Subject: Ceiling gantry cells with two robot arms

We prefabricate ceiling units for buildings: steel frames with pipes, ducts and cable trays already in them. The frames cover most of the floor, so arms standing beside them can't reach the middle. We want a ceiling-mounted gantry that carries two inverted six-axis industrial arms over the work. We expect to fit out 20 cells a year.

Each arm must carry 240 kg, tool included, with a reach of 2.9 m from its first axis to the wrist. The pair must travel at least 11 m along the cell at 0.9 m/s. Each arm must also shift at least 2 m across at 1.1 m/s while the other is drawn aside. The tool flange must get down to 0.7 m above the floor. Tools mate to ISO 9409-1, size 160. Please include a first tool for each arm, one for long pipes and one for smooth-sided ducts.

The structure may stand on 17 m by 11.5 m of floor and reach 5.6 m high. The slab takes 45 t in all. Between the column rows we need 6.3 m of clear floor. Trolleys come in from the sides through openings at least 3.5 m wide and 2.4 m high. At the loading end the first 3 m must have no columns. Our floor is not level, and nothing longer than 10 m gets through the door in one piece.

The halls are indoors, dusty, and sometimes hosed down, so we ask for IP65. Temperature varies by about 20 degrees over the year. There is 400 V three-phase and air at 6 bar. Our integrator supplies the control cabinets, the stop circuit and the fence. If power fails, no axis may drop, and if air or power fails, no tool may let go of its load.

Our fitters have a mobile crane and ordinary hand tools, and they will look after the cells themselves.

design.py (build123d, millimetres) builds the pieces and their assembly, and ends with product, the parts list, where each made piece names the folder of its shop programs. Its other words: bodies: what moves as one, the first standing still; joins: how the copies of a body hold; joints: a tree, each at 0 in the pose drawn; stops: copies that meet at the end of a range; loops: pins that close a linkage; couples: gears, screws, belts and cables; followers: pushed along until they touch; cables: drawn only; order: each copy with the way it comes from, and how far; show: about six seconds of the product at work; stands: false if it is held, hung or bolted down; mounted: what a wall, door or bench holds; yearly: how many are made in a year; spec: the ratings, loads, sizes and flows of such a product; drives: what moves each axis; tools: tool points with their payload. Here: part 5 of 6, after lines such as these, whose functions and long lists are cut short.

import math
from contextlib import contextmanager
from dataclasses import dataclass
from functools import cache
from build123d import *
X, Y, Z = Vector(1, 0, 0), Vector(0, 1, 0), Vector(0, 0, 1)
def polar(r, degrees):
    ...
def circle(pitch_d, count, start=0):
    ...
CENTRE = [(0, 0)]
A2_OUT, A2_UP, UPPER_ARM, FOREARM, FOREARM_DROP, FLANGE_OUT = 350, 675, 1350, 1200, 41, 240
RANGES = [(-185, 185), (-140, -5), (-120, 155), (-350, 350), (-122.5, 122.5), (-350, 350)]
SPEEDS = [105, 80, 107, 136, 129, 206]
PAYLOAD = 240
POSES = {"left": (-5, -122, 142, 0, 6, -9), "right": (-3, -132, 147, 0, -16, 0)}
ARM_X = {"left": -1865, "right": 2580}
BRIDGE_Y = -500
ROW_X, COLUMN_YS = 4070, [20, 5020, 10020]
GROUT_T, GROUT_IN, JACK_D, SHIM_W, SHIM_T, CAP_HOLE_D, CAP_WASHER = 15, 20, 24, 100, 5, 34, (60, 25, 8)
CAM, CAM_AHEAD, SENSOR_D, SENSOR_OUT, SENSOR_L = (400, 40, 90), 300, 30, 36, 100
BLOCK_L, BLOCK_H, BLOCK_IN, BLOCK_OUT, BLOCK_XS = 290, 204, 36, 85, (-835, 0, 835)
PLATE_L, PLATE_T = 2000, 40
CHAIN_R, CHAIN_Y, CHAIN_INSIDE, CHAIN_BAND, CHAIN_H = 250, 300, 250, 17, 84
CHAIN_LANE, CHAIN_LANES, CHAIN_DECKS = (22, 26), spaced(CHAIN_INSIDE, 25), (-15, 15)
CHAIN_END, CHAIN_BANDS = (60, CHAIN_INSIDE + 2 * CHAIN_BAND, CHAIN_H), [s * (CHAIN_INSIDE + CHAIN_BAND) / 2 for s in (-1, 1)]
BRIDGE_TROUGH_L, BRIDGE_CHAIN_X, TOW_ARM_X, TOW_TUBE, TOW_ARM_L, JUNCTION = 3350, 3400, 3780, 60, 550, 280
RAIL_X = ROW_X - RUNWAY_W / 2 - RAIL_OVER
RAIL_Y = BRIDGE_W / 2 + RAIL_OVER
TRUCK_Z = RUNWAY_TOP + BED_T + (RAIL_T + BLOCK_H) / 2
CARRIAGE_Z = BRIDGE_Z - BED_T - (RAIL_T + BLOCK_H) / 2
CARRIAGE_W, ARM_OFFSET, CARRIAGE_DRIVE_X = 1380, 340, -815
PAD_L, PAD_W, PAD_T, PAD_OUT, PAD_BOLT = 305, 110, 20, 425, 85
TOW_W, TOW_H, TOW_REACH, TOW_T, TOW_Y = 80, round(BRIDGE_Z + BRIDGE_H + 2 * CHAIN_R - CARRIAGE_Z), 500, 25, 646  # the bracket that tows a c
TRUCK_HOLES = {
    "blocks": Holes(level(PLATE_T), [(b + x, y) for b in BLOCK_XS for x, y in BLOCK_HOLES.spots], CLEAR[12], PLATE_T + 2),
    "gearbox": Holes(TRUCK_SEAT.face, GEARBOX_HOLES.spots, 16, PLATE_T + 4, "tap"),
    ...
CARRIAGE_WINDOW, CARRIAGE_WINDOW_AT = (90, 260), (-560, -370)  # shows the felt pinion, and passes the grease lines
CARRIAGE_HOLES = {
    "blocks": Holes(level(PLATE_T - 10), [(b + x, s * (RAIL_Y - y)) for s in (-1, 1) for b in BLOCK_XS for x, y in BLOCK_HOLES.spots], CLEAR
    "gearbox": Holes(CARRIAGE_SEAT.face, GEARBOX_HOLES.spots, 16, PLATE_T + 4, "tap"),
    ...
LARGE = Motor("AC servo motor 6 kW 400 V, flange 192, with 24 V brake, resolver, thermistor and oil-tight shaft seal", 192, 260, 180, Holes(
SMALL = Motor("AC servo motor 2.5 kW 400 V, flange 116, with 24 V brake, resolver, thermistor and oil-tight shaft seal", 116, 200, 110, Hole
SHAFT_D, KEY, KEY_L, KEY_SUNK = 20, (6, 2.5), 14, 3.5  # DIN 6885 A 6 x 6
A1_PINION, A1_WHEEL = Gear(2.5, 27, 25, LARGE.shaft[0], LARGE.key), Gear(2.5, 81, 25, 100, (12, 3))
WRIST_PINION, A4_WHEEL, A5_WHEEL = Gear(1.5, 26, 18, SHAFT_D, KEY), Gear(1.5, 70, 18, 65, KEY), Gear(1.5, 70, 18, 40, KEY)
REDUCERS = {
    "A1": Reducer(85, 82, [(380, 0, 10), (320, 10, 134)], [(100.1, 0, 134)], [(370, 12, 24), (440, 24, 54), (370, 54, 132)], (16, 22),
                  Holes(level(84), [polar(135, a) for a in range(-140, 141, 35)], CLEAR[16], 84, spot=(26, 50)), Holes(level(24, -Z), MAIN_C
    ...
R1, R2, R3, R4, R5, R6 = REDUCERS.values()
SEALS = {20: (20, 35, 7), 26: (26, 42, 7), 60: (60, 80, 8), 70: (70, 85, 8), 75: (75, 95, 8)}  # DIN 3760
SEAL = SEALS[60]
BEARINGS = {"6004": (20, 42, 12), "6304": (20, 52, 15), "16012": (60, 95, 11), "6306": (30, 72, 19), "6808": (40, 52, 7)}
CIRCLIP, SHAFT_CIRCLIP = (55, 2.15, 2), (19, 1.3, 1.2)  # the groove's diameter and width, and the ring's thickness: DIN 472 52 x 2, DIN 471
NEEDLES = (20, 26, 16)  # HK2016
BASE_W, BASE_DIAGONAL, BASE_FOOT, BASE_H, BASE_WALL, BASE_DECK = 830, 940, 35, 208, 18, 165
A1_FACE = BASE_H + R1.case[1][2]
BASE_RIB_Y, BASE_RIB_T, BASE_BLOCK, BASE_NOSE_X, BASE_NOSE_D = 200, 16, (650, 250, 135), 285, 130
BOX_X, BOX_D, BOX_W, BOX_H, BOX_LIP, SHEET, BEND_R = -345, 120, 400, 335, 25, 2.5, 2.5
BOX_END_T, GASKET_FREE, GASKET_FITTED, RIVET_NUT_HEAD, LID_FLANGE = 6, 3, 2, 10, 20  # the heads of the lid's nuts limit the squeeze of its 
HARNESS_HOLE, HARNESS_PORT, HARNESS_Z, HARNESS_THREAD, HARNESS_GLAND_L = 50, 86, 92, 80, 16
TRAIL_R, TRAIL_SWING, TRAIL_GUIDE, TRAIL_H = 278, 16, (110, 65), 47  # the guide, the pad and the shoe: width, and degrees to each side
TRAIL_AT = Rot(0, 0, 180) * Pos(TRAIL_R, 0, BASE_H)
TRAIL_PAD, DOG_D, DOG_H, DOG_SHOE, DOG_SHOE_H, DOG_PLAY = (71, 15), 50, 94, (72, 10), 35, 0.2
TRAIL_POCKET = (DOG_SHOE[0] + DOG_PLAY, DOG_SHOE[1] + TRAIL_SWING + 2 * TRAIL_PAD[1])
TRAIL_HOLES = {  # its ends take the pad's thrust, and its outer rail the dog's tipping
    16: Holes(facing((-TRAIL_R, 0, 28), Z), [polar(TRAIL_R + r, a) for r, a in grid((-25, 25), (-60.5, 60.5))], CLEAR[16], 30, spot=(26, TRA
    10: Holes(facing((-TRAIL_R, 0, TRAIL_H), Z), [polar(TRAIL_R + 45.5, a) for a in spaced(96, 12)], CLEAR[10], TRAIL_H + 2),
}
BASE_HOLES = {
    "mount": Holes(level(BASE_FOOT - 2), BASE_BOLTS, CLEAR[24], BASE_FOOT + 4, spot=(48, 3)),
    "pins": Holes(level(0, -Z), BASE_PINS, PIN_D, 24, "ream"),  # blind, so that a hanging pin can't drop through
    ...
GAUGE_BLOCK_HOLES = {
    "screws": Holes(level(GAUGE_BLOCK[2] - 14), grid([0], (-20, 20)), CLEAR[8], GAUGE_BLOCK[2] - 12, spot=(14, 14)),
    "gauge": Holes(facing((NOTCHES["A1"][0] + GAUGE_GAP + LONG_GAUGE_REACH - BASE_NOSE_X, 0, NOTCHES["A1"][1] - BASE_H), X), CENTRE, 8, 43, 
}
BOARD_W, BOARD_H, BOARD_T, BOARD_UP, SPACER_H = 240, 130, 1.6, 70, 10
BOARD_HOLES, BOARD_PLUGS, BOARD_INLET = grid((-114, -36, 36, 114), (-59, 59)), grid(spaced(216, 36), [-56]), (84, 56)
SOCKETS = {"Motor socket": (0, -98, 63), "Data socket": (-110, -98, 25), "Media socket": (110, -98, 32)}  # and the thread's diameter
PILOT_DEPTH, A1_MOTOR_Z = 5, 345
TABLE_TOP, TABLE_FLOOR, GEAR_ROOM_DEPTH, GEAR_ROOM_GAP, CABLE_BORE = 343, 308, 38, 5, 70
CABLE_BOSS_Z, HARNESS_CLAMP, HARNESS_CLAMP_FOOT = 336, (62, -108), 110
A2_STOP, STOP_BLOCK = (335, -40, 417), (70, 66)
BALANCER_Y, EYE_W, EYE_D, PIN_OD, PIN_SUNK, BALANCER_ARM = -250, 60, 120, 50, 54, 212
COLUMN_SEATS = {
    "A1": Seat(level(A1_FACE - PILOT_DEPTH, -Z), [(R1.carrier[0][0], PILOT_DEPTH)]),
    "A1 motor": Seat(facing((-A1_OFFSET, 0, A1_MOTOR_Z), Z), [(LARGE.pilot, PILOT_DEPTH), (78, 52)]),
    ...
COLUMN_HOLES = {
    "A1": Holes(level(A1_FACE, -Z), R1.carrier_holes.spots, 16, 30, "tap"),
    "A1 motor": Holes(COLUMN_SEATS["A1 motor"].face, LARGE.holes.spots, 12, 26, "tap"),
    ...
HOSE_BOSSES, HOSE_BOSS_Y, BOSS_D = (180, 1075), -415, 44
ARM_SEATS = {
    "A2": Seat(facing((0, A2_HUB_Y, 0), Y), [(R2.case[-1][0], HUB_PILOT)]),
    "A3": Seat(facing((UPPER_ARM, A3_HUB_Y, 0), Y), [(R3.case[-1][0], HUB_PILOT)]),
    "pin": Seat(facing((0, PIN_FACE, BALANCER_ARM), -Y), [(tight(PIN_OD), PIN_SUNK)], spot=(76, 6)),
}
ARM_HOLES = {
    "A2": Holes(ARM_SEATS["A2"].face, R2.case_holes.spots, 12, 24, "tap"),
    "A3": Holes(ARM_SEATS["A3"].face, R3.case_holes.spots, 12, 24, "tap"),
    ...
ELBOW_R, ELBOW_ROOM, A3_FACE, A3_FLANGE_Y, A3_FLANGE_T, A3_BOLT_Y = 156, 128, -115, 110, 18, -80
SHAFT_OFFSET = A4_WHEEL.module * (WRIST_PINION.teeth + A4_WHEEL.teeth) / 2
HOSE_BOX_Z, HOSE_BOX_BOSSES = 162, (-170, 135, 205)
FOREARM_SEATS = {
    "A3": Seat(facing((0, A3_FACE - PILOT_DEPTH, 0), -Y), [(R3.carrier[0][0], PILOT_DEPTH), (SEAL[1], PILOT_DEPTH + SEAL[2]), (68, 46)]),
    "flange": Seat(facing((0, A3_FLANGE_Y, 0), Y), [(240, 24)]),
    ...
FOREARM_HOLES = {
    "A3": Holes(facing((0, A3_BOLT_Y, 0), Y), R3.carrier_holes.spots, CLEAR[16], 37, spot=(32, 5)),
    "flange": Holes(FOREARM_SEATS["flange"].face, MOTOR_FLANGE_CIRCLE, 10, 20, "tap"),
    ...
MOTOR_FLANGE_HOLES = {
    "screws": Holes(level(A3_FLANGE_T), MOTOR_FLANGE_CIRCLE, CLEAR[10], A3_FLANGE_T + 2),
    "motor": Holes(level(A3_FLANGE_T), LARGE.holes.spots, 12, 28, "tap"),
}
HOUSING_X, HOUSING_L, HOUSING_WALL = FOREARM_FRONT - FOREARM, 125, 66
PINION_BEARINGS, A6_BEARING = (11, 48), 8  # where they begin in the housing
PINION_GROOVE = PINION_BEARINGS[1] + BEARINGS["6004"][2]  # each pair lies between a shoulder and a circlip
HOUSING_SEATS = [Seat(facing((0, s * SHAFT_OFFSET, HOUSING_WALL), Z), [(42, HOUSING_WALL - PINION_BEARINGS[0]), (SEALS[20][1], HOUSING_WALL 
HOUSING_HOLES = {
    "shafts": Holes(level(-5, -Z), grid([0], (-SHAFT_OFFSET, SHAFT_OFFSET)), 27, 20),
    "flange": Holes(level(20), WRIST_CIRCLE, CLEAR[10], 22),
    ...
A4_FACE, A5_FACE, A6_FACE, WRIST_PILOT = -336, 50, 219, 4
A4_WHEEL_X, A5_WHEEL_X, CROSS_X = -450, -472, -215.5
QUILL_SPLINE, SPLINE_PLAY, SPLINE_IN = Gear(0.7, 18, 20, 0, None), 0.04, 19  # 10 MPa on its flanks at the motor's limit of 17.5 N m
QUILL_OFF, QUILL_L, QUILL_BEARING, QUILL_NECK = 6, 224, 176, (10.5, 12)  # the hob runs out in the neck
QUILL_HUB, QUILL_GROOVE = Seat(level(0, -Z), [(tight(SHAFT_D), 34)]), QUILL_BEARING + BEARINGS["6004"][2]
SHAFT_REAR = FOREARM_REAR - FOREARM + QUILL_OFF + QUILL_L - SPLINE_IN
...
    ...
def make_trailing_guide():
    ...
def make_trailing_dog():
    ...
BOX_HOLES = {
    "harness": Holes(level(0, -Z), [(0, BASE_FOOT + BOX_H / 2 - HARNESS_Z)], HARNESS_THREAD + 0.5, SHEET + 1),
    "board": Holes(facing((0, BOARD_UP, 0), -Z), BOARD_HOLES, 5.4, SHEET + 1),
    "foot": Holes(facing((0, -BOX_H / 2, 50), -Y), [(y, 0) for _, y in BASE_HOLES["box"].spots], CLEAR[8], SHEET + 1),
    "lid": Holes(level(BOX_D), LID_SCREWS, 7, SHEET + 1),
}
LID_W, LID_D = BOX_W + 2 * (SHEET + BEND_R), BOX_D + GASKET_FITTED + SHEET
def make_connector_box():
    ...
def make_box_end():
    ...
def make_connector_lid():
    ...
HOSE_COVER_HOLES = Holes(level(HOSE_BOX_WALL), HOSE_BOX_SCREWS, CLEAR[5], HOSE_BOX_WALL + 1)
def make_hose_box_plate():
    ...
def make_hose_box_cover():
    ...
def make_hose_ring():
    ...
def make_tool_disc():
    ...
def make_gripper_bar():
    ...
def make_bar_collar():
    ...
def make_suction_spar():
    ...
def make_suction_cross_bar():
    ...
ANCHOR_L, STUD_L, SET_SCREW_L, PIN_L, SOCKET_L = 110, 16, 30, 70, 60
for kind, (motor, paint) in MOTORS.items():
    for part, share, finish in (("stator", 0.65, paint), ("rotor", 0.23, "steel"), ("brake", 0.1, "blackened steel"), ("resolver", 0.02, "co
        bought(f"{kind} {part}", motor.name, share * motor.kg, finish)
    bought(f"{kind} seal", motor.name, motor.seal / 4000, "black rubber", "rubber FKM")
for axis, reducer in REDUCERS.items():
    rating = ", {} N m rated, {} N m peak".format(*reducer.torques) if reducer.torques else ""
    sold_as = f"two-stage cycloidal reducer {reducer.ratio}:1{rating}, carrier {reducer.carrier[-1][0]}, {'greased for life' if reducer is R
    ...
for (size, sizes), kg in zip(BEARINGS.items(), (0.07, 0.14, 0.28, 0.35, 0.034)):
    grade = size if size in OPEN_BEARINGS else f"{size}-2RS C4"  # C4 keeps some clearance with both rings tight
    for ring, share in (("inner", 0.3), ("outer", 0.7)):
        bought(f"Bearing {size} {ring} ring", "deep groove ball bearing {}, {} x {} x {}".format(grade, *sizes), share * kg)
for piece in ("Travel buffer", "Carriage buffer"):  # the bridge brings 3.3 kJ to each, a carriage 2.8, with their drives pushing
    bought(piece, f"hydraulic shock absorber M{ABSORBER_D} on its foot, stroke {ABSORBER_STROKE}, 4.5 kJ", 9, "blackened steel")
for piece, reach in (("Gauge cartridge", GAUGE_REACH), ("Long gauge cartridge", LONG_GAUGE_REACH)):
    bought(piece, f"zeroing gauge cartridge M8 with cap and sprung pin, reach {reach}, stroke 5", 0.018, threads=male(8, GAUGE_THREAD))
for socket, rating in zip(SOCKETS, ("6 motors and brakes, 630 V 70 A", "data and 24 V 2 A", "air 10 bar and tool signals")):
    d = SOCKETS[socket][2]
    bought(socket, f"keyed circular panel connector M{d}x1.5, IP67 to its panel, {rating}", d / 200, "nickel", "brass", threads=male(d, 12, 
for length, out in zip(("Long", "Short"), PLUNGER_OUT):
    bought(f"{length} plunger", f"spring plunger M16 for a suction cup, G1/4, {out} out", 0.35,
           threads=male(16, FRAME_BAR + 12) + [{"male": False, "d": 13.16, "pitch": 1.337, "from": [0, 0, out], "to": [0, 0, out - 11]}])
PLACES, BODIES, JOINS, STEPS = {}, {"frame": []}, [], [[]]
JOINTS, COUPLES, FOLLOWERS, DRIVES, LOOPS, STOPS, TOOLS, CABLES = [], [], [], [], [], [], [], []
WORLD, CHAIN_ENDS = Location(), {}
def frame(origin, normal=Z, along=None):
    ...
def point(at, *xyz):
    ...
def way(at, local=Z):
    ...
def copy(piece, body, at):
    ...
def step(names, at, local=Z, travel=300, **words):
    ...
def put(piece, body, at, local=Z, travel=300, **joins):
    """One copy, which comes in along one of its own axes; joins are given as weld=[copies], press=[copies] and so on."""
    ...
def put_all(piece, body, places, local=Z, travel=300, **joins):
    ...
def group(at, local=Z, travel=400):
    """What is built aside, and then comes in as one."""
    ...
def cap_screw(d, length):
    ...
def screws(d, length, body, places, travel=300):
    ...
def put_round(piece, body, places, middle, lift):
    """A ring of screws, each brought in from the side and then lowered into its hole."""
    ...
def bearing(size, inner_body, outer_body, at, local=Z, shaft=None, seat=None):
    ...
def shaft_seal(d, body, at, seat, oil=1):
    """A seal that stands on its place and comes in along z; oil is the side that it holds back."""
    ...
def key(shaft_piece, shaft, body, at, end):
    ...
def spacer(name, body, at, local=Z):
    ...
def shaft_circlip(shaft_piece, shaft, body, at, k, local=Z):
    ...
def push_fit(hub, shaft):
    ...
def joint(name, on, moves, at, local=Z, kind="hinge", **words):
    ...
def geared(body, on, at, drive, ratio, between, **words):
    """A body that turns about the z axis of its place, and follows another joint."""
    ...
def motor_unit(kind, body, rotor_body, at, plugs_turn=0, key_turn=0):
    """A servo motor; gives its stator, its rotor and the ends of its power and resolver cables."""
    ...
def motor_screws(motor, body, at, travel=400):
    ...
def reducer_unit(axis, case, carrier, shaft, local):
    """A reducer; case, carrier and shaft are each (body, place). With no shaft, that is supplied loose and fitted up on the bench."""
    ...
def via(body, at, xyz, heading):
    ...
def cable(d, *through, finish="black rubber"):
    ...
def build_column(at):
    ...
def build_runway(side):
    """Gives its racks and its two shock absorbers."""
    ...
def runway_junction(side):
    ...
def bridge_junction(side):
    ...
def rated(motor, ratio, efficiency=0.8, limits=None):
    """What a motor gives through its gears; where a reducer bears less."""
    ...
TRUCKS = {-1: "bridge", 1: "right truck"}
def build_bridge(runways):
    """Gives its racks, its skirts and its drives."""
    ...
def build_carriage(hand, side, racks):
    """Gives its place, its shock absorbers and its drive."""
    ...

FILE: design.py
# Arms

class Arm:
    """One arm on its carriage: the places and bodies of its links, and the steps that build it."""

    def __init__(self, hand, carriage):
        self.hand, self.ends = hand, {}
        a = POSES[hand]
        self.at = [carriage * Pos(ARM_OFFSET, 0, PLATE_T + PAD_T) * Rot(0, 0, 90)]
        for move in (Rot(0, 0, a[0]), Pos(A2_OUT, 0, A2_UP) * Rot(0, a[1], 0), Pos(UPPER_ARM, 0, 0) * Rot(0, a[2], 0),
                     Pos(FOREARM, 0, -FOREARM_DROP) * Rot(a[3], 0, 0), Rot(0, a[4], 0), Rot(a[5], 0, 0)):
            self.at.append(self.at[-1] * move)
        self.tool = self.at[6] * frame((FLANGE_OUT, 0, 0), X)
        self.links = [self.named(link) for link in ("carriage", "column", "upper arm", "forearm", "fork", "swing", "flange")]
        bearings = [(0, 0, A1_FACE), (0, 0, 0), (0, 0, 0), (A4_FACE, 0, 0), (0, 0, 0), (A6_FACE, 0, 0)]
        for k, axis in enumerate((Z, Y, Y, X, Y, X)):  # the controller's ranges; A1, A2, A3 and A5 have buffers just behind them
            joint(self.named(f"A{k + 1}"), *self.links[k:k + 2], self.at[k + 1] * Pos(*bearings[k]), axis, range=[end - a[k] for end in RANGES[k]])
        with group(self.at[0], travel=300):
            for build in (self.base_and_column, self.upper_arm, self.forearm, self.wrist, self.counterbalance, self.connector_box, self.hose_package):
                build()
        put_round("Bolt M24x90", self.links[0], BASE_HOLES["mount"].places(self.at[0]), self.at[0], 100)
        self.end_effector()

    def named(self, name):
        return f"{self.hand} {name}"

    def drive(self, axis, motor, ratio, unit, **words):
        stator, rotor, self.ends[axis] = unit
        DRIVES.append({"joint": self.named(f"A{axis}"), "by": [stator, rotor], "speed": SPEEDS[axis - 1], **rated(motor, ratio, limits=REDUCERS[f"A{axis}"].torques), **words})

    def fittings(self, holes, body, at):
        for name, piece in (("oil", "Oil plug"), ("drain", "Oil plug"), ("gauge", "Long gauge cartridge"), ("buffer -1", "Wrist buffer"), ("buffer 1", "Wrist buffer")):
            if name in holes:
                put(piece, body, *holes[name].places(at), travel=80)
        if "buffers" in holes:
            front, = holes["buffers"].places(at)
            for place in (front, front * frame((0, 0, -STOP_BLOCK[0]), -Z)):
                put("Buffer", body, place, travel=60)

    def trailing_stop(self):
        """Gives the dog."""
        at, fixed, body = self.at[0] * TRAIL_AT, self.links[0], self.named("trailing dog")
        axis = at * Pos(-TRAIL_R, 0, DOG_SHOE_H / 2)
        with group(at):
            guide = put("Trailing guide", fixed, at)
            pads = put_all("Trailing pad", fixed, [axis * Rot(0, 0, s * (TRAIL_POCKET[1] - TRAIL_PAD[1])) * axis.inverse() * at for s in (-1, 1)], -Z, glue=[guide])
            dog = put("Trailing dog", body, at, -Z)
        for d, length in ((16, 50), (10, 65)):
            screws(d, length, fixed, TRAIL_HOLES[d].places(at))
        joint(body, fixed, body, axis, range=[-TRAIL_SWING, TRAIL_SWING])
        STOPS.extend({"joint": body, "at": s * TRAIL_SWING, "between": [dog, pad]} for s, pad in zip((-1, 1), pads))
        return dog

    def base_and_column(self):
        (base, column), (fixed, turning) = self.at[:2], self.links[:2]
        wheel_body, rotor_body = self.named("A1 wheel"), self.named("A1 rotor")
        face = frame((0, 0, A1_FACE), -Z)
        put("Base", fixed, base)
        put("Earth stud", fixed, *BASE_HOLES["earth"].places(base))
        block = base * Pos(BASE_NOSE_X, 0, BASE_H)
        put("Gauge block", fixed, block)
        screws(8, 65, fixed, GAUGE_BLOCK_HOLES["screws"].places(block))
        self.fittings(GAUGE_BLOCK_HOLES, fixed, block)
        dog = self.trailing_stop()
        _, carrier, shaft = reducer_unit("A1", (fixed, base * face), (turning, column * face), (wheel_body, column * face), -Z)
        screws(12, 50, fixed, R1.case_holes.places(base * face))
        wheel = put("A1 wheel", wheel_body, column * face * Pos(0, 0, R1.shaft[0][1]), -Z, press=[shaft])
        shaft_seal(CABLE_BORE, wheel_body, column * face * Pos(0, 0, R1.shaft_bores[-1][1]), shaft, -1)
        with group(column):
            casting = self.column_casting = put("Rotating column", turning, column)
            put("Cable tube", turning, column, -Z, press=[casting])
            put("Harness clamp", turning, column * Pos(*HARNESS_CLAMP, TABLE_FLOOR) * Rot(0, 0, 90))
            shaft_seal(SEAL[0], turning, column * COLUMN_SEATS["A2"].face.location * Pos(0, 0, -PILOT_DEPTH - SEAL[2]), casting)
            self.fittings(COLUMN_HOLES, turning, column)
        FOLLOWERS.append({"joint": self.named("trailing dog"), "between": [dog, casting], "pushed": True})
        screws(16, 110, turning, R1.carrier_holes.places(column * face))
        seat = column * COLUMN_SEATS["A1 motor"].face.location
        with group(seat, travel=700):
            unit = motor_unit("Main motor", turning, rotor_body, seat, 180)
            pinion = put("A1 pinion", rotor_body, seat * Pos(0, 0, 1 - LARGE.shaft[1]), -Z, press=[unit[1]])  # goes on warm, which spares the motor's bearings
        motor_screws(LARGE, turning, seat, 600)
        geared(wheel_body, turning, column * face, self.named("A1"), R1.ratio, [shaft, carrier], unit=True)
        geared(rotor_body, turning, seat, wheel_body, A1_WHEEL.teeth / A1_PINION.teeth, [pinion, wheel])
        self.drive(1, LARGE, R1.ratio * A1_WHEEL.teeth / A1_PINION.teeth, unit)

    def coaxial_motor(self, axis, body, seat, output, reducer_at):
        """The reducer's input shaft is supplied loose: it is fitted to the motor on the bench, and slides into mesh with it."""
        rotor_body, reducer = self.named(f"A{axis} rotor"), REDUCERS[f"A{axis}"]
        with group(seat):
            unit = motor_unit("Main motor", body, rotor_body, seat, 180)
            shaft = put(f"A{axis} reducer input", rotor_body, reducer_at, press=[unit[1]])  # goes on warm, which spares the motor's bearings
        motor_screws(LARGE, body, seat)
        geared(rotor_body, body, seat, self.named(f"A{axis}"), reducer.ratio * (-1 if axis == 2 else 1), [shaft, output], unit=True)
        self.drive(axis, LARGE, reducer.ratio, unit)

    def upper_arm(self):
        (column, arm, forearm), (before, link, after) = self.at[1:4], self.links[1:4]
        shoulder, elbow = column * frame((A2_OUT, 0, A2_UP), -Y), forearm * frame((0, A3_FACE, 0), -Y)
        cases = arm * frame((0, 0, 0), -Y), arm * frame((UPPER_ARM, A3_FACE, 0), -Y)
        with group(arm, -Y):
            self.arm_casting = put("Upper arm", link, arm)
            case, _ = reducer_unit("A2", (link, cases[0]), (before, shoulder), None, -Z)
            _, carrier = reducer_unit("A3", (link, cases[1]), (after, elbow), None, -Z)
            self.a3 = carrier, elbow
            screws(12, 60, link, R2.case_holes.places(cases[0]) + R3.case_holes.places(cases[1]))
        screws(16, 65, before, COLUMN_HOLES["A2"].places(column))
        self.coaxial_motor(2, before, column * COLUMN_SEATS["A2 motor"].face.location, case, shoulder)

    def forearm(self):
        at, link = self.at[3], self.links[3]
        with group(at, Y):
            casting = self.forearm_casting = put("Forearm", link, at)
            shaft_seal(SEAL[0], link, at * FOREARM_SEATS["A3"].face.location * Pos(0, 0, -PILOT_DEPTH - SEAL[2]), casting)
            self.fittings(FOREARM_HOLES, link, at)
        put_all("Washer M16", link, FOREARM_HOLES["A3"].places(at))
        screws(16, 60, link, FOREARM_HOLES["A3"].places(at, 3))
        flange = at * FOREARM_SEATS["flange"].face.location
        put("Motor flange", link, flange)
        screws(10, 35, link, MOTOR_FLANGE_HOLES["screws"].places(flange))
        self.coaxial_motor(3, link, flange * Pos(0, 0, A3_FLANGE_T), *self.a3)

    def a6_motor(self, housing, case, coupling):
        """The coupling's bearing locates the A6 shaft, so the motor only slips in."""
        arm, body, seat = self.links[3], self.named("A6 rotor"), housing * HOUSING_HOLES["motor"].face.location
        bearing("6808", body, arm, housing * Pos(0, 0, A6_BEARING), -Z, coupling, case)
        put("Circlip", arm, housing * Pos(0, 0, A6_BEARING - CIRCLIP[2]), -Z, snap=[case])
        unit = motor_unit("Wrist motor", arm, body, seat)
        motor_screws(SMALL, arm, seat, 1000)
        push_fit(coupling, unit[1])
        return unit

    def cross_unit(self, holder, shaft_piece, gear_piece, body, at, turned_at, belt_at=None):
        """A holder with its two bearings, cross shaft, mitre gear and pulley, pressed together on the bench; gives the gear, the pulley and the belt.
        A front pulley's flange lies inside the belt. A rear one's lies outside, and carries the belt onto the front one as the unit goes in."""
        fork = self.links[4]
        with group(at):
            seat = put(holder, fork, at)
            with group(at):
                shaft = put(shaft_piece, body, turned_at)
                shaft_seal(26, fork, at * Pos(0, 0, CROSS_BEARINGS[0] + 14), seat, -1)
                for size, z, side in zip(("6004", "6304"), CROSS_BEARINGS, (-Z, Z)):
                    bearing(size, body, fork, at * Pos(0, 0, z), side, shaft, seat)
                spacer(f"{shaft_piece[:2]} mitre spacer", body, at, -Z)
                spacer("Pulley spacer", body, at)
                for end in (0, 1):
                    key(shaft_piece, shaft, body, turned_at, end)
            put("Circlip", fork, at * Pos(0, 0, HOLDER_GROOVE), snap=[seat])
            gear = put(gear_piece, body, turned_at, -Z, press=[shaft])
            if belt_at is None:
                belt, pulley = None, put("Pulley", body, turned_at * Pos(0, 0, PULLEY_AT), press=[shaft])
            else:
                belt = put("Belt", fork, belt_at)
                pulley = put("Pulley", body, turned_at * frame((0, 0, PULLEY_AT + PULLEY_L), -Z), -Z, press=[shaft])
        return gear, pulley, belt

    def wrist(self):
        (forearm, at, swing_at, flange_at), (arm, fork, swing, flange), n = self.at[3:], self.links[3:], self.named
        ahead = forearm * Pos(FOREARM, 0, -FOREARM_DROP)
        a4, housing = frame((A4_FACE, 0, 0), -X), ahead * frame((HOUSING_X, 0, 0), X)
        tube_at, centre_at, apex = at * frame((A5_WHEEL_X, 0, 0), X), at * frame((A6_SHAFT_REAR, 0, 0), X), at * frame((CROSS_X, 0, 0), -X)
        long_at = {axis: ahead * frame((SHAFT_REAR, 0, s * SHAFT_OFFSET), X, Z) for axis, s in ((4, -1), (5, 1))}
        cross = {s: at * frame((CROSS_X, 0, 0), s * Y) for s in (-1, 1)}
        spur, pinions = A4_WHEEL.teeth / WRIST_PINION.teeth, {}
        with group(ahead, X, 1000):
            # A4 reducer, with the A5 tube and the A6 shaft through it
            _, carrier4, input4 = reducer_unit("A4", (arm, ahead * a4), (fork, at * a4), (n("A4 wheel"), ahead * a4), Z)
            wheel4 = put("A4 wheel", n("A4 wheel"), ahead * frame((A4_WHEEL_X, 0, 0), X), -Z, press=[input4])
            rear_ring, _ = bearing("6808", n("A5 tube"), n("A4 wheel"), tube_at * Pos(0, 0, A5_TUBE[0][1][1] - BEARINGS["6808"][2]), -Z, seat=input4)
            with group(tube_at):
                tube_ = put("A5 tube", n("A5 tube"), tube_at, press=[rear_ring])  # that ring stands on a sleeve while the tube goes in
                bearing("6808", n("A5 tube"), fork, tube_at * Pos(0, 0, A5_TUBE[0][1][2]), Z, tube_, carrier4)
                put("Needle bearing", n("A5 tube"), tube_at * Pos(0, 0, TUBE_LENGTH - NEEDLES[2]), press=[tube_])
                spacer("Front tube spacer", n("A5 tube"), tube_at)
                key("A5 tube", tube_, n("A5 tube"), tube_at, 1)
                mitre5 = put("A5 mitre pinion", n("A5 tube"), apex, -Z, press=[tube_])
            spacer("Rear tube spacer", n("A5 tube"), tube_at, -Z)
            key("A5 tube", tube_, n("A5 tube"), tube_at, 0)
            wheel5 = put("A5 wheel", n("A5 tube"), tube_at, -Z, press=[tube_])
            with group(centre_at):
                centre = put("A6 shaft", n("A6 rotor"), centre_at)
                shaft_circlip("A6 shaft", centre, n("A6 rotor"), centre_at, 1)
                key("A6 shaft", centre, n("A6 rotor"), centre_at, 1)
                mitre6 = put("A6 mitre gear", n("A6 rotor"), apex, -Z, press=[centre])
            shaft_circlip("A6 shaft", centre, n("A6 rotor"), centre_at, 0, -Z)
            key("A6 shaft", centre, n("A6 rotor"), centre_at, 0)
            coupling6 = put("Coupling", n("A6 rotor"), housing * HOUSING_HOLES["motor"].face.location * COUPLING_AT, press=[centre])
            put("Fork", fork, at, X)
            self.fittings(FORK_HOLES, fork, at)
            screws(10, 80, fork, R4.carrier_holes.places(at * a4))
            # Housing, long shafts and the A6 motor
            with group(housing, -Z):
                case = put("Wrist housing", arm, housing)
                for (axis, shaft_at), seat in zip(long_at.items(), HOUSING_SEATS):
                    body, piece = n(f"A{axis} rotor"), f"A{axis} shaft"
                    shaft_seal(SHAFT_D, arm, housing * seat.face.location * Pos(0, 0, -seat.bores[-1][1]), case)
                    with group(shaft_at, travel=1100):
                        shaft = put(piece, body, shaft_at)
                        shaft_circlip(piece, shaft, body, shaft_at, 0)
                        on_axis = housing * Pos(0, seat.face.origin.Y)
                        for z, ring in zip(PINION_BEARINGS, ("Bearing spacer", f"A{axis} pinion spacer")):
                            bearing("6004", body, arm, on_axis * Pos(0, 0, z), Z, shaft, case)
                            spacer(ring, body, on_axis)
                        key(piece, shaft, body, shaft_at, 0)
                    put("Pinion circlip", arm, on_axis * Pos(0, 0, PINION_GROOVE), snap=[case])
                    pinions[axis] = put("Wrist pinion", body, shaft_at * Pos(0, 0, SHAFTS[piece][1][0] - WRIST_PINION.width / 2), press=[shaft])
            screws(8, 110, arm, HOUSING_HOLES["reducer"].places(housing))
            self.drive(6, SMALL, R6.ratio, self.a6_motor(housing, case, coupling6), **{"with": n("A4")})  # and with A5
            # Swing body with the A6 reducer
            a5, a6, idler = frame((0, A5_FACE, 0), Y), frame((A6_FACE, 0, 0), -X), frame((0, 0, 0), -Y)
            with group(at, X):
                casting = put("Swing body", swing, swing_at)
                bearing("16012", fork, swing, swing_at * idler * Pos(0, 0, TRUNNION[0][0][1]), seat=casting)  # slides on the trunnion: the reducer alone locates A5
                shaft_seal(75, swing, swing_at * idler * Pos(0, 0, SWING_HALF - SEALS[75][2]), casting, -1)
                with group(swing_at, X):
                    input6 = put("A6 reducer input", n("A6 input"), swing_at * a6)
                    bearing("6306", n("A6 input"), swing, swing_at * a6 * Pos(0, 0, R6.shaft[1][1]), Z, input6, casting)
                    last_gear = put("A6 mitre gear", n("A6 input"), swing_at * frame((0, 0, 0), X), -Z, press=[input6])
                with group(swing_at, X):
                    _, carrier6 = reducer_unit("A6", (swing, swing_at * a6), (flange, flange_at * a6), None, Z)
                screws(8, 65, swing, R6.case_holes.places(swing_at * a6))
                self.fittings(SWING_HOLES, swing, swing_at)
            with group(at * a5):
                _, carrier5, input5 = reducer_unit("A5", (fork, at * a5), (swing, swing_at * a5), (n("A5 input"), at * a5), Z)
                front5 = put("Pulley", n("A5 input"), at * frame((0, PULLEY_AT, 0), Y), press=[input5])
            screws(8, 25, fork, R5.case_holes.places(at * a5))
            screws(10, 65, swing, R5.carrier_holes.places(swing_at * a5))
            idler_turned = swing_at * idler * Rot(0, 0, 180 / SMALL_MITRE[1])
            idler_gear, front6, _ = self.cross_unit("Trunnion", "A6 cross shaft", "A6 mitre gear", n("A6 idler"), at * idler, idler_turned)
            screws(8, 25, fork, TRUNNION_HOLES.places(at * idler))
            put("Long gauge cartridge", fork, *TRUNNION_GAUGE.places(at * idler))
            # Cross shafts, belts and covers
            cross_turned = {s: cross[s] * Rot(0, 0, 180 / size[1]) for s, size in ((1, LARGE_MITRE), (-1, SMALL_MITRE))}
            belt_at = {s: at * frame((0, s * PULLEY_AT, 0), s * Y) for s in cross}
            gear5, rear5, belt5 = self.cross_unit("Bearing cartridge", "A5 cross shaft", "A5 mitre wheel", n("A5 cross shaft"), cross[1], cross_turned[1], belt_at[1])
            gear6, rear6, belt6 = self.cross_unit("Bearing cartridge", "A6 cross shaft", "A6 mitre gear", n("A6 cross shaft"), cross[-1], cross_turned[-1], belt_at[-1])
            for s in (1, -1):
                screws(6, 20, fork, CARTRIDGE_HOLES.places(cross[s]))
                put("Belt tensioner", fork, at * FORK_SEATS[f"A5 {s}"].face.location * Pos(*TENSIONER_AT))
                screws(10, 65, fork, FORK_HOLES[f"tensioner {s}"].places(at, TENSIONER_H))
                rim = at * FORK_HOLES[f"cover {s}"].face.location
                put("Belt cover", fork, rim)
                screws(5, 16, fork, COVER_HOLES.places(rim))
            self.flange = put("Tool flange", flange, self.tool)
            screws(10, 25, flange, TOOL_FLANGE_HOLES["carrier"].places(self.tool))
            self.fittings(HOUSING_HOLES, arm, housing)
        put_round(cap_screw(10, 50), arm, HOUSING_HOLES["flange"].places(housing), housing, 55)
        for axis, reducer, words in ((4, R4, {}), (5, R5, {"with": n("A4")})):
            body, seat = n(f"A{axis} rotor"), forearm * FOREARM_SEATS[f"A{axis} motor"].face.location
            put("Steady sleeve", arm, seat, press=[self.forearm_casting])
            quill_at = long_at[axis] * Pos(0, 0, SPLINE_IN - QUILL_L)
            with group(seat):
                unit = motor_unit("Wrist motor", arm, body, seat, key_turn=-90)
                with group(quill_at):
                    quill = put("Motor quill", body, quill_at, press=[unit[1]])  # goes on warm
                    bearing("6004", body, arm, quill_at * Pos(0, 0, QUILL_BEARING), Z, quill)  # slides in the sleeve
                    put("Shaft circlip", body, quill_at * Pos(0, 0, QUILL_GROOVE), snap=[quill])
            motor_screws(SMALL, arm, seat, 300)
            self.drive(axis, SMALL, spur * reducer.ratio, unit, **words)
        # The wrist is a differential: A5's motor also turns with A4, and A6's with A4 and A5. Each couple gives its own axis's share only
        geared(n("A4 wheel"), arm, ahead * a4, n("A4"), -R4.ratio, [input4, carrier4], unit=True)
        geared(n("A4 rotor"), arm, long_at[4], n("A4 wheel"), spur, [pinions[4], wheel4])
        geared(n("A5 input"), fork, at * a5, n("A5"), R5.ratio, [input5, carrier5], unit=True)
        geared(n("A5 cross shaft"), fork, cross[1], n("A5 input"), None, [rear5, front5], belt=belt5)
        geared(n("A5 tube"), fork, tube_at, n("A5 cross shaft"), 1, [mitre5, gear5])
        geared(n("A5 rotor"), arm, long_at[5], n("A5 tube"), -spur, [pinions[5], wheel5])
        geared(n("A6 input"), swing, swing_at * a6, n("A6"), -R6.ratio, [input6, carrier6], unit=True)
        geared(n("A6 idler"), swing, at * idler, n("A6 input"), 1, [idler_gear, last_gear])
        geared(n("A6 cross shaft"), fork, cross[-1], n("A6 idler"), None, [rear6, front6], belt=belt6)
        geared(n("A6 rotor"), fork, centre_at, n("A6 cross shaft"), 1, [mitre6, gear6])

    def counterbalance(self):
        (column, arm), n = self.at[1:3], self.named
        seats = [(self.links[1], column * COLUMN_SEATS["pin"].face.location), (self.links[2], arm * ARM_SEATS["pin"].face.location)]
        pivot, pin = (point(seat, 0, 0, EYE_W / 2) for _, seat in seats)
        along = (pin - pivot).normalized()
        barrel_at, rod_at = (frame(origin, along, way(column, Y).cross(along)) for origin in (pivot, pin))
        for (body, seat), casting in zip(seats, (self.column_casting, self.arm_casting)):
            put("Balancer pin", body, seat, press=[casting])
        step([copy("Balancer barrel", n("balancer barrel"), barrel_at), copy("Balancer rod", n("balancer rod"), rod_at)], column, -Y)
        for body, seat in seats:
            put("Balancer cap", body, seat * Pos(0, 0, EYE_W))
            screws(16, 150, body, [seat * Pos(0, 0, EYE_W + BALANCER_CAP[0][0][2])])
        joint(n("balancer swing"), self.links[1], n("balancer barrel"), barrel_at, Y)
        joint(n("balancer stroke"), n("balancer barrel"), n("balancer rod"), barrel_at, Z, "slide")
        LOOPS.append({"between": [n("balancer rod"), self.links[2]], "at": pin, "axis": way(column, Y)})

    def connector_box(self):
        body = self.links[0]
        self.box = box = self.at[0] * frame((BOX_X, 0, BASE_FOOT + BOX_H / 2), -X, -Y)
        board = box * Pos(0, BOARD_UP, SHEET)
        with group(box):
            shell = put("Connector box", body, box)
            for s in (-1, 1):
                put("Box end", body, box * frame((s * (BOX_W / 2 - BOX_END_T), 0, BOX_D / 2), s * X), weld=[shell])
            put_all("Rivet nut", body, BOX_HOLES["lid"].places(box), Z, 30, crimp=[shell])
            port = BOX_HOLES["harness"].places(box)[0] * Rot(0, 180, 0)
            for piece, z in (("Guide washer", SHEET), ("Harness gland", SHEET + WASHER_FITTED)):
                step([copy(piece, body, port * Pos(0, 0, z))], box, path=[way(box) * 40, way(box, Y) * 60, way(box) * 200])
            put("Guide nut", body, port * Pos(0, 0, -6), -Z)
        screws(8, 16, body, BASE_HOLES["box"].places(self.at[0], SHEET), 100)
        put_all("Board spacer", body, [board * Pos(*spot) for spot in BOARD_HOLES], press=[shell])
        put("Resolver board", body, board * Pos(0, 0, SPACER_H))
        screws(3, 6, body, [board * Pos(x, y, SPACER_H + BOARD_T) for x, y in BOARD_HOLES])
        put("Box seal", body, box * Pos(0, 0, BOX_D), glue=[shell])
        self.lid = lid = box * frame((0, 0, LID_D), -Z, -X)
        with group(box):
            put("Connector lid", body, lid)
            for socket, (x, y, d) in SOCKETS.items():
                put(socket, body, lid * frame((x, y, 0), -Z))
                put(f"Lock nut M{d}", body, lid * Pos(x, y, SHEET))
        screws(5, 16, body, BOX_HOLES["lid"].places(box, GASKET_FITTED + SHEET))

    def hose_package(self):
        forearm, body, flange = self.at[3], self.links[3], self.links[6]
        put_all("Hose clamp", self.links[2], ARM_HOLES["hose"].places(self.at[2]))
        plate = forearm * Pos(0, 0, HOSE_BOX_Z)
        self.cover = cover = plate * Pos(0, 0, HOSE_PLATE_T)
        with group(plate):
            put("Hose box plate", body, plate)
            put("Hose clamp", body, plate * frame((*ELBOW_CLAMP, 0), -Z, Y))
            put("Lock nut M12", body, cover * Pos(*ELBOW_CLAMP))
        screws(12, 25, body, FOREARM_HOLES["box"].places(forearm, HOSE_PLATE_T))
        with group(cover):
            put("Hose box cover", body, cover)
            put("Gland washer", body, *HOSE_INLET.places(cover))
            put("Hose gland", body, *HOSE_INLET.places(cover, WASHER_FITTED))
            put("Guide washer", body, *HOSE_OUTLET.places(cover))
            outlet, = HOSE_OUTLET.places(cover, WASHER_FITTED)
            run = outlet * CONDUIT  # the conduit bends, and slides out against its spring as the wrist turns; drawn straight and drawn in
            parts = [copy("Hose guide", body, outlet), copy("Wrist conduit", body, run), copy("Return spring", body, run)]
            step(parts + [copy("Hose protector", body, run * Pos(0, 0, z)) for z in PROTECTORS], outlet, path=[way(outlet) * 14, way(run) * 520])
            for piece, port in (("Lock nut M50", HOSE_INLET), ("Guide nut", HOSE_OUTLET)):
                nut_at, = port.places(cover, -HOSE_BOX_WALL - 6)
                step([copy(piece, body, nut_at)], nut_at, path=[way(outlet) * -10, way(run) * -480, way(cover) * -200])
        screws(5, 10, body, HOSE_COVER_HOLES.places(cover))
        self.ring = ring = self.tool * Rot(0, 0, HOSE_TURN[self.hand])
        put("Hose ring", flange, ring)
        for name in ("set 210", "set 330"):
            put("Set screw", flange, *HOSE_RING_HOLES[name].places(ring, SET_SCREW_L - (HOSE_RING[0][0][0] - TOOL_FLANGE[0][0][0]) / 2))
        post, = HOSE_RING_HOLES["post"].places(ring)
        put("Hose post", flange, post)
        put("Wrist hose clamp", flange, post * Pos(0, 0, HOSE_POST_L) * Rot(0, 0, 90))
        self.clamp = ring * Pos(0, HOSE_RING_HOLES["post"].face.origin.Y + HOSE_POST_L + WRIST_CLAMP_FOOT, HOSE_RING_HOLES["post"].face.origin.Z)

    def end_effector(self):
        at, body = self.tool, self.links[6]
        put("Diamond dowel", body, *TOOL_FLANGE_HOLES["pin"].places(at, -DOWEL[1] / 2), press=[self.flange])  # m6 in H7, drawn size on size
        master = put("Changer master", body, at)
        screws(12, 40, body, MASTER_HOLES.places(at))
        disc_at, top = at * Pos(0, 0, DISC_Z), at * Pos(0, 0, DISC_Z + DISC_T)
        with group(at):
            adapter = put("Changer adapter", body, at * Pos(0, 0, MASTER_T))
            with group(at):
                disc = put("Tool disc", body, disc_at)
                hole, = DISC_HOLES["dowel"].places(disc_at, DOWEL[1] / 2 - DISC_T)
                put("Diamond dowel", body, hole * frame((0, 0, 0), -Z, Y), press=[disc])
                if self.hand == "right":
                    self.suction_tool(top, disc)
            screws(10, 25, body, DISC_HOLES["changer"].places(disc_at))
            if self.hand == "left":
                for piece, hole in zip(("Dowel", "Diamond dowel"), DISC_HOLES["tool dowels"].places(disc_at, -DOWEL[1] / 2)):
                    put(piece, body, hole, press=[disc])
                self.bar_tool(top)
        JOINS.append([adapter, master, "snap"])  # a ball lock, worked by air and kept shut by a spring
        TOOLS.append({"on": self.flange, "at": at.position, "payload_kg": PAYLOAD})

    def bar_tool(self, at):
        body = self.links[6]
        put("Gripper bar", body, at)
        screws(8, 80, body, BAR_HOLES["disc"].places(at))
        for s in (-1, 1):
            collar = at * frame((s * COLLAR_X, 0, BAR / 2), s * X, s * Y)
            put("Bar collar", body, collar)
            screws(8, 16, body, COLLAR_HOLE.places(collar, 16 - (COLLAR[0] - BAR) / 2))
        for k, (x, side) in enumerate(GRIPPERS, 1):
            place, name = at * frame((x, side * BAR / 2, BAR / 2), side * Y), self.named(f"finger {k}")
            parts = [copy("Gripper body", body, place), copy("Gripper jaw", name, place * Pos(0, 5 + GRIP_STROKE / 2))]
            step(parts, place)
            screws(8, 80, body, GRIPPER_HOLES.places(place, BAR))
            joint(name, body, name, place * Pos(0, 0, GRIPPER[2]), -Y, "slide", range=[0, GRIP_STROKE])
            STOPS.extend({"joint": name, "at": end, "between": parts} for end in (0, GRIP_STROKE))
            DRIVES.append({"joint": name, "by": parts, "rated": 250, "peak": 250, "speed": 100})
            out = math.copysign(1, x)
            cable(6, via(body, at, (out * 45, -CHANGER_D / 2 - 18, -35), out * X), via(body, at, (out * 200, -20, -6), out * X),
                  via(body, at, (x - out * 90, side * 38, -24), out * X), via(body, at, (x - out * GRIPPER[0] / 2, side * 60, 15), out * X))

    def suction_tool(self, at, disc):
        body = self.links[6]
        spar = put("Suction spar", body, at * frame((SPAR_XS[0], SPAR_Y, FRAME_BAR / 2), X), Y, weld=[disc])
        bars = [at * Pos(x, SPAR_Y + FRAME_BAR, 50) for x in CROSS_BAR_XS]
        put_all("Suction cross bar", body, bars, Y, weld=[spar])
        put("Ejector", body, at)
        screws(8, 45, body, [at * Pos(x, y, EJECTOR[2]) for x, y in DISC_HOLES["tool"].spots[1:3]])
        for d, shift in ((8, 0), (5, 12)):  # the ejector's air, and its valve's and switch's lead
            cable(d, via(body, at, (shift, -CHANGER_D / 2 - 18, -22), Z), via(body, at, (shift, -85, 15), Y), via(body, at, (shift, -EJECTOR[1] / 2, 15), Y), finish="white plastic")
        for k, bar in enumerate(bars):
            for j, (place, length, out) in enumerate(zip(CROSS_BAR_HOLES.places(bar), ("Long", "Short"), PLUNGER_OUT)):
                put(f"{length} plunger", body, place)
                put("Suction cup", body, place * Pos(0, 0, out))
                x, y, z = (at.inverse() * place * Pos(0, 0, out - PLUNGER_L)).position
                cable(4, via(body, at, (-EJECTOR[0] / 2, 12 * k + 6, 8 + 12 * j), -X), via(body, at, (x, SPAR_Y - 15, 8 + 12 * j), -X), via(body, at, (x - 26, y, z), -Y),
                      via(body, at, (x - 13, y - 14, z), X), via(body, at, (x, y, z), Y), finish="white plastic")


MOUNTED = [name for side in (-1, 1) for y in COLUMN_YS for name in build_column(Pos(side * ROW_X, y, GROUT_T) * Rot(0, 0, 90 - 90 * side))]
bridge_racks, truck_skirts, truck_drives = build_bridge({side: build_runway(side) for side in (-1, 1)})

CARRIAGES = {hand: build_carriage(hand, side, bridge_racks) for side, hand in HANDS.items()}
(left_out, left_in), (right_in, right_out) = (CARRIAGES[hand][1] for hand in POSES)
for hand, (travel, buffer), other in (("left", left_out, truck_skirts[-1]), ("left", left_in, right_in[1]), ("right", right_in, left_in[1]), ("right", right_out, truck_skirts[1])):
    STOPS.append({"joint": f"{hand} carriage", "at": travel, "between": [buffer, other]})
ARMS = {hand: Arm(hand, CARRIAGES[hand][0]) for hand in POSES}
for hand in POSES:
    put_all("Lubricator", f"{hand} carriage", CARRIAGE_HOLES["lubricator"].places(CARRIAGES[hand][0]))


# ================================ Cables and hoses ================================

HOSE_BLACK, GREASE_LINE, GREASE_D = "#2b2b2d rubber", "white plastic", 6


def harness(arm):
    def on(link, xyz, heading, across=Z):
        return arm.links[link], arm.at[link], Vector(xyz), Vector(heading).normalized(), across

    def middle(stations):
        return [via(*station[:4]) for station in stations]

    def laid(stations, u, v):
        return [via(body, at, xyz + across * u + heading.cross(across) * v, heading) for body, at, xyz, heading, across in stations]

    base, forearm, flange = arm.links[0], arm.links[3], arm.links[6]
    (clamp_x, clamp_y), clamp_z, hose_y = HARNESS_CLAMP, TABLE_FLOOR + HARNESS_CLAMP_FOOT, HOSE_BOSS_Y - CLAMP_FOOT
    through_a1 = [on(0, (BOX_X - SHEET - HARNESS_GLAND_L, 0, HARNESS_Z), X, Y), on(0, (BOX_X + 40, 0, HARNESS_Z), X, Y), on(0, (-88, 0, 38), X, Y), on(0, (0, 0, 126), Z, Y),
                  on(1, (0, 0, CABLE_BOSS_Z - 6), Z, Y)]
    clamped = [on(1, (clamp_x, clamp_y + dy, clamp_z), -Y) for dy in (26, -26)]
    over_a2 = [on(1, (90, -260, 420), (0.3, -1, 0)), on(1, (200, -375, 440), X), on(2, (-90, -335, 0), X, Y), on(2, (20, -315, 0), X, Y), on(2, (80, -315, 0), X, Y)]
    out_of_arm = [on(2, (1080, -295, 120), Z, Y), on(2, (1080, -295, 160), Z, Y), on(2, (1095, -385, 225), -Y), on(2, (1130, -475, 110), (0.4, -0.2, -1), -Y),
                  on(2, (1240, -510, -10), (1, -0.3, -0.4), -Y)]
    over_a3 = [on(2, (UPPER_ARM, -550, -90), (0.3, 0, -1), -Y), on(3, (255, -370, 115), (0.3, 1, 0)), on(3, (*ELBOW_CLAMP, HOSE_BOX_Z - CLAMP_FOOT), Y), on(3, (285, 0, 131), Y)]
    to_forearm = [*clamped, *over_a2, on(2, (900, -300, -10), X, Y), *out_of_arm, *over_a3]  # across the elbow in the tool hose's loop
    to_rear = [*to_forearm, on(3, (170, 165, 132), -X), on(3, (-60, 175, 132), -X)]
    service_loop = [on(3, (260, 40, -36), -X), on(3, (130, 0, -36), -Y), on(3, (230, -45, -36), X)]  # lets the wrist come out 300, to where A6's plugs are reached
    branches = {
        1: [on(1, (0, -20, 560), (0, -0.2, 1), Y), on(1, (-140, -30, 690), -X, Y)],
        2: [on(1, (-5, 90, 450), (0, 1, 0.3), X), on(1, (-70, 280, 620), Z, X), on(1, (150, 260, 775), (1, 0, -0.3), Y)],
        3: to_rear + [on(3, (-150, 290, 115), Y), on(3, (-120, 385, 60), -Z, X)],
        4: to_rear + [on(3, (-380, 135, 70), (-1, 0, -0.8), Y), on(3, (-450, 95, -50), -Z, Y)],
        5: to_rear + [on(3, (-380, 125, 125), -X, Y), on(3, (-450, 90, 80), -Z, Y)],
        6: to_forearm + [on(3, (320, 185, 50), -Z, X), on(3, (325, 125, -23), -Y, X), on(3, (325, 95, -23), -Y, X), *service_loop, on(3, (430, 60, -30), X)],
    }
    board = Vector(0, BOARD_UP, SHEET + SPACER_H + BOARD_T)
    motor_socket, data_socket, media_socket = (Vector(x, y, 12) for x, y, _ in SOCKETS.values())
    cable(RESOLVER_D, via(base, arm.lid, data_socket, Z), via(base, arm.box, board + BOARD_INLET, -Z))
    for axis, leads in LEADS.items():
        starts = via(base, arm.lid, motor_socket + HARNESS_LAY[axis][0], Z), via(base, arm.box, board + BOARD_PLUGS[axis - 1], Z)
        for d, first, then, start, end in zip(leads, HARNESS_LAY[axis], BRANCH_LAY[axis], starts, arm.ends[axis]):
            cable(d, start, *laid(through_a1, *first), *laid(branches[axis], *then), end)
    into_forearm = [on(3, (330, y, -36), -Y) for y in (135, 85)]
    for d, stations in ((HOSE_D + 4, branches[2]), (HARNESS_HOLE - 2, clamped + over_a2), (HARNESS_HOLE - 4, out_of_arm), (30, into_forearm)):  # protective hoses
        cable(d, *middle(stations), finish=HOSE_BLACK)

    # Air and signals for the tool
    (outlet,), (inlet,) = (port.places(arm.cover, WASHER_FITTED) for port in (HOSE_OUTLET, HOSE_INLET))
    start, gland, mouth = on(1, (20, -260, 400), -Y), via(forearm, inlet, (0, 0, 50), -Z), via(forearm, outlet * CONDUIT, (0, 0, CONDUIT_L), Z)
    cable(MEDIA_D, via(base, arm.lid, media_socket, Z), *middle(through_a1), *laid(clamped, *MEDIA_LAY), *middle([start]))
    cable(HOSE_D, *middle([start, on(1, (110, -500, 480), (1, -0.6, 0.3)), on(2, (-110, -510, 50), (1, 0.4, -0.8)), on(2, (HOSE_BOSSES[0] - 25, hose_y, 0), X),
                           on(2, (HOSE_BOSSES[1] + 25, hose_y, 0), X), *over_a3, on(3, (285, 150, 126), Y), on(3, (380, 262, 10), (1, 0.4, 0)), on(3, (470, 305, 130), Z)]),
          gland, finish=HOSE_BLACK)
    cable(30, gland, via(forearm, inlet, (0, 0, -20), -Z), *middle([on(3, (-250, 308, 220), -X), on(3, (-390, 168, 220), -Y)]),
          via(forearm, outlet * CONDUIT, (0, 0, -CONDUIT_IN - 80), Z), mouth)
    cable(WRIST_HOSE_D - 4, mouth, via(flange, arm.clamp, (0, 0, -22), Z), via(flange, arm.clamp, (0, 0, 22), Z), finish="#9a9a9a rubber")
    cable(MEDIA_D, via(flange, arm.clamp, (0, 0, 22), Z), via(flange, arm.tool, (30, 200, 55), (1, -1, 0)), via(flange, arm.tool, (116, 0, 20), -Y),
          via(flange, arm.tool, (45, -CHANGER_D / 2 - 16, 20), -X))


# A drag chain is drawn as its leads and its two side bands. Its bend rides with what tows it

EARTH_D, SMALL_LEAD_D, CARRIAGE_HOSE_D = 7, 6, 70
SOCKET_LEADS = {"Motor socket": [power for power, _ in LEADS.values()], "Data socket": [11], "Media socket": [18]}
CARRIAGE_LEADS = [*SOCKET_LEADS["Motor socket"], LARGE.lead, EARTH_D], [*SOCKET_LEADS["Media socket"], *SOCKET_LEADS["Data socket"], RESOLVER_D, *[SMALL_LEAD_D] * 4]
RUNWAY_LEADS = [*CARRIAGE_LEADS[0], LARGE.lead], [*CARRIAGE_LEADS[1], RESOLVER_D, *[SMALL_LEAD_D] * 2]


def drag_chain(fixed, towed, box, upper_run, decks):
    """Draws the side bands, and gives each lead's diameter, its lane, its deck and its way from the junction box to the towed end. The heavy leads lie outside."""
    (still, start), (moving, end) = CHAIN_ENDS[fixed], CHAIN_ENDS[towed]
    top = frame(end.position, Z, way(start, X))
    entry = (start.inverse() * box).position.X + JUNCTION / 2

    def run(y, z):
        ends = (-CHAIN_END[0] / 2, CHAIN_END[0] / 2)
        bend = [((upper_run, y, z - 2 * CHAIN_R), X), ((upper_run + CHAIN_R - z, y, -CHAIN_R), Z), ((upper_run, y, -z), -X)]
        return [via(still, start, (x, y, z), X) for x in ends] + [via(moving, top, *station) for station in bend] + [via(moving, top, (-x, y, -z), -X) for x in ends]

    for y in CHAIN_BANDS:
        cable(CHAIN_BAND, *run(y, 0)[1:-1], finish="black plastic")
    lanes = sorted(CHAIN_LANES, key=abs, reverse=True)
    return [(d, way(start, Y) * y, z, [via(still, start, (entry, y, z), X), *run(y, z)])
            for leads, z in zip(decks, CHAIN_DECKS) for d, y in zip(sorted(leads, reverse=True), lanes)]


def runway_cables(side):
    """The drag chain from the controller's junction to the bridge, the truck's leads, and its grease lines."""
    box, wall, drive = bridge_junction(side), JUNCTION / 2, truck_drives[side]
    for d, lane, z, run in drag_chain(("runway", side), ("truck", side), runway_junction(side), 900, RUNWAY_LEADS):
        leaves, enters = run[-1][1], point(box, 0, wall, 95 - z) - lane
        apex = Vector((leaves.X + enters.X) / 2, enters.Y + abs(leaves.X - enters.X) / 2, leaves.Z + 30)
        cable(d, *run, ["bridge", leaves + (0, wall, 30), Y], ["bridge", apex, -side * X], ["bridge", enters, -Y])
    for k, (d, end) in enumerate(zip((LARGE.lead, RESOLVER_D), drive.ends)):
        cable(d, via("bridge", box, (-side * (20 + 40 * k), wall, 40), Y), end)

    def on(y, out, z, heading):
        return via(TRUCKS[side], WORLD, (side * (RAIL_X + out), BRIDGE_Y + y, TRUCK_Z + z), heading)

    pump, sensor, near = TRUCK_HOLES["lubricator"].face.origin.Y, TRUCK_HOLES["sensor"].spots[0][1], -PLATE_L / 2
    cable(SMALL_LEAD_D, via("bridge", box, (side * wall, -70, 40), side * X), on(200, 310, 600, -Z), on(-200, 310, PLATE_T + 12, -Y), on(-620, 310, PLATE_T + 12, -Y), on(near, pump, PLATE_T + 12, -Y))
    cable(SMALL_LEAD_D, via("bridge", box, (side * wall, -100, 40), side * X), on(150, 340, 600, -Z), on(30, 340, 240, -Z), on(0, sensor, SENSOR_L - SENSOR_OUT, -Z))
    for k, y in enumerate(BLOCK_XS):
        lane, port = pump + 5 + 10 * k, y - 110 * (y >= 0)
        cable(GREASE_D, on(near, lane, -12, Y), on(port - 60, lane, -12, Y), on(port, lane - 60, -12, -side * X), on(port, BLOCK_IN, -12, -side * X), finish=GREASE_LINE)
    cable(GREASE_D, on(near, pump + 35, -12, Y), via(TRUCKS[side], drive.axle, (15, 0, 12), -X), finish=GREASE_LINE)


def carriage_cables(hand, side):
    """The drag chain on the bridge, the leads from its end to the base's sockets and the carriage's motor, and the grease lines."""
    (at, _, drive), arm, box = CARRIAGES[hand], ARMS[hand], bridge_junction(side)
    body, x, y, top = arm.links[0], ARM_X[hand], box.position.Y, CARRIAGE_Z + TOW_H + CHAIN_H / 2
    mouth, rear = Vector(x + side * 330, y, top), BRIDGE_Y + TOW_Y + (TOW_W + CARRIAGE_HOSE_D) / 2 + 30
    drop = via(body, WORLD, (x + side * 60, rear, CARRIAGE_Z + 100), -Z)
    for d, lane, z, run in drag_chain(("bridge", side), ("carriage", side), box, 1300, CARRIAGE_LEADS):
        cable(d, *run, [body, mouth + lane / 5 - Z * z * 0.7, side * X])
    cable(CARRIAGE_HOSE_D, [body, mouth, side * X], [body, mouth + (side * 220, 220, 0), Y], via(body, WORLD, (x + side * 500, rear, top - 260), -Z), drop, finish=HOSE_BLACK)
    for socket, (u, v, _) in SOCKETS.items():
        leads = SOCKET_LEADS[socket]
        for d, spot in zip(leads, circle(40, len(leads)) if len(leads) > 1 else CENTRE):
            cable(d, drop, via(body, arm.lid, Vector(u, v, -SOCKET_L) + spot, Z))
    edge, under = -CARRIAGE_W / 2 - 30, PLATE_T + 10
    stud, = BASE_HOLES["earth"].places(arm.at[0])
    cable(EARTH_D, drop, via(body, at, (ARM_OFFSET + 290, edge, under), Z), via(body, stud, (-9, 0, 6), X), finish="#b5c41c plastic")
    for d, end in zip((LARGE.lead, RESOLVER_D), drive.ends):
        cable(d, drop, via(body, at, (0, edge, d), -X), via(body, at, (CARRIAGE_DRIVE_X + 200, edge, d), -X), via(body, at, (CARRIAGE_DRIVE_X - 60, -520, 430), (0, 0.3, 1)), end)
    for name, r, z in (("lubricator", 65, 6), ("lamp", 55, 6), ("sensor", 7, 18)):
        for u, v in CARRIAGE_HOLES[name].spots:
            lane = max(u, -350) + 100
            cable(SMALL_LEAD_D, drop, via(body, at, (lane, edge, under - 30), Z), via(body, at, (lane, edge + 40, under), Y), via(body, at, (lane, v - 40, under), Y), via(body, at, (u + r, v, PLATE_T + z), -X))
    hole, (front, rear) = Vector(CARRIAGE_WINDOW_AT) + Y * 100, CARRIAGE_HOLES["lubricator"].spots
    runs = [(rear, via(body, at, hole + (-10, -60, -12), -Y), via(body, drive.axle, (15, 0, 12), -X))]
    for pump, s in ((front, 1), (rear, -1)):
        runs += [(pump, via(body, at, hole + (12 * k, s * 60, -12), s * Y), via(body, at, (0.75 * u, s * 470, -12), s * Y),
                  via(body, at, (0.85 * u, s * (RAIL_Y - BLOCK_IN), -12), s * Y)) for k, u in enumerate(BLOCK_XS)]
    for k, ((u, v), *run) in enumerate(runs):
        through = via(body, at, hole + (*polar(10, 360 * k / len(runs)), PLATE_T / 2), -Z)
        cable(GREASE_D, via(body, at, (u - 65, v + 7 * k - 21, PLATE_T + 55), -X), through, *run, finish=GREASE_LINE)


for hand, side in zip(POSES, (-1, 1)):
    harness(ARMS[hand])
    runway_cables(side)
    carriage_cables(hand, side)


def copies(name, piece):
    return [at * piece for at in PLACES[name]]


if __name__ == "__main__":
    assembly = Compound(children=[
        *copies("Column tube", make_tube("Column tube")),  # Column tube
        *copies("Lower chord near", make_tube("Lower chord near")),  # Lower chord near
        *copies("Lower chord second", make_tube("Lower chord second")),  # Lower chord second
        *copies("Lower chord third", make_tube("Lower chord third")),  # Lower chord third
        *copies("Lower chord far", make_tube("Lower chord far")),  # Lower chord far
        *copies("Upper chord near left", make_tube("Upper chord near left")),  # Upper chord near left
        *copies("Upper chord near right", make_tube("Upper chord near right")),  # Upper chord near right
        *copies("Upper chord second left", make_tube("Upper chord second left")),  # Upper chord second left
        *copies("Upper chord second right", make_tube("Upper chord second right")),  # Upper chord second right
        *copies("Upper chord third left", make_tube("Upper chord third left")),  # Upper chord third left
        *copies("Upper chord third right", make_tube("Upper chord third right")),  # Upper chord third right
        *copies("Upper chord far left", make_tube("Upper chord far left")),  # Upper chord far left
        *copies("Upper chord far right", make_tube("Upper chord far right")),  # Upper chord far right
        *copies("Bridge tube front left", make_tube("Bridge tube front left")),  # Bridge tube front left
        *copies("Bridge tube front right", make_tube("Bridge tube front right")),  # Bridge tube front right
        *copies("Bridge tube rear left", make_tube("Bridge tube rear left")),  # Bridge tube rear left
        *copies("Bridge tube rear right", make_tube("Bridge tube rear right")),  # Bridge tube rear right
        *copies("Bolster", make_tube("Bolster")),  # Bolster
        *copies("Floating bolster", make_floating_bolster()),  # Floating bolster
        *copies("Float lug", make_float_lug()),  # Float lug
        *copies("Float pin", make_float_pin()),  # Float pin
        *copies("Guide holder", make_guide_holder()),  # Guide holder
        *copies("Tow post", make_tube("Tow post")),  # Tow post
        *copies("Tow arm", make_tube("Tow arm")),  # Tow arm
        *copies("Service boom", make_tube("Service boom")),  # Service boom
        *copies("Trough post", make_tube("Trough post")),  # Trough post
        *copies("Foot plate", make_foot_plate()),  # Foot plate
        *copies("Cap plate", make_cap_plate()),  # Cap plate
        *copies("Cap shim", make_cap_shim()),  # Cap shim
        *copies("Brace", make_brace()),  # Brace
        *copies("Foot gusset", make_foot_gusset()),  # Foot gusset
        *copies("Cap gusset", make_cap_gusset()),  # Cap gusset
        *copies("End web", make_end_web()),  # End web
        *copies("Near web", make_near_web()),  # Near web
        *copies("Middle web", make_middle_web()),  # Middle web
        *copies("Bulkhead", make_bulkhead()),  # Bulkhead
        *copies("Bridge bulkhead", make_bridge_bulkhead()),  # Bridge bulkhead
        *copies("Joint plate", make_joint_plate()),  # Joint plate
        *copies("Bearing stiffener", make_bearing_stiffener()),  # Bearing stiffener
        *copies("Bearing post", make_bearing_post()),  # Bearing post
        *copies("Runway bed", make_bed("Runway bed")),  # Runway bed
        *copies("Rail bed", make_bed("Rail bed")),  # Rail bed
        *copies("Plain rail bed", make_bed("Plain rail bed")),  # Plain rail bed
        *copies("Switch cam", make_switch_cam()),  # Switch cam
        *copies("Bridge trough", make_bridge_trough()),  # Bridge trough
        *copies("Chain trough", make_chain_trough()),  # Chain trough
        *copies("Roller stand", make_roller_stand()),  # Roller stand
        *copies("End stop", make_end_stop()),  # End stop
        *copies("Truck plate", make_truck_plate()),  # Truck plate
        *copies("Truck skirt", make_truck_skirt()),  # Truck skirt
        *copies("Carriage plate", make_carriage_plate()),  # Carriage plate
        *copies("Mounting pad", make_mounting_pad()),  # Mounting pad
        *copies("Tow bracket", make_tow_bracket()),  # Tow bracket
        *copies("Gauge block", make_gauge_block()),  # Gauge block
        *copies("Trailing guide", make_trailing_guide()),  # Trailing guide
        *copies("Trailing dog", make_trailing_dog()),  # Trailing dog
        *copies("Base", make_base()),  # Base
        *copies("Rotating column", make_rotating_column()),  # Rotating column
        *copies("Upper arm", make_upper_arm()),  # Upper arm
        *copies("Wrist housing", make_wrist_housing()),  # Wrist housing
        *copies("Swing body", make_swing_body()),  # Swing body
        *copies("Forearm", make_forearm()),  # Forearm
        *copies("Fork", make_fork()),  # Fork
        *copies("Belt cover", make_belt_cover()),  # Belt cover
        *copies("Motor flange", make_motor_flange()),  # Motor flange
        *copies("Bearing cartridge", make_bearing_cartridge()),  # Bearing cartridge
        *copies("Hose ring", make_hose_ring()),  # Hose ring
        *copies("Tool disc", make_tool_disc()),  # Tool disc
        *copies("Bar collar", make_bar_collar()),  # Bar collar
        *copies("Suction spar", make_suction_spar()),  # Suction spar
        *copies("Suction cross bar", make_suction_cross_bar()),  # Suction cross bar
        *copies("Hose box plate", make_hose_box_plate()),  # Hose box plate
        *copies("Gripper bar", make_gripper_bar()),  # Gripper bar
        *copies("Hose box cover", make_hose_box_cover()),  # Hose box cover
        *copies("Connector box", make_connector_box()),  # Connector box
        *copies("Box end", make_box_end()),  # Box end
        *copies("Connector lid", make_connector_lid()),  # Connector lid
        *copies("Rail", make_rail()),  # Rail
        *copies("Rack", make_rack()),  # Rack
        *copies("Coupling", make_coupling()),  # Coupling
        *copies("Motor quill", make_motor_quill()),  # Motor quill
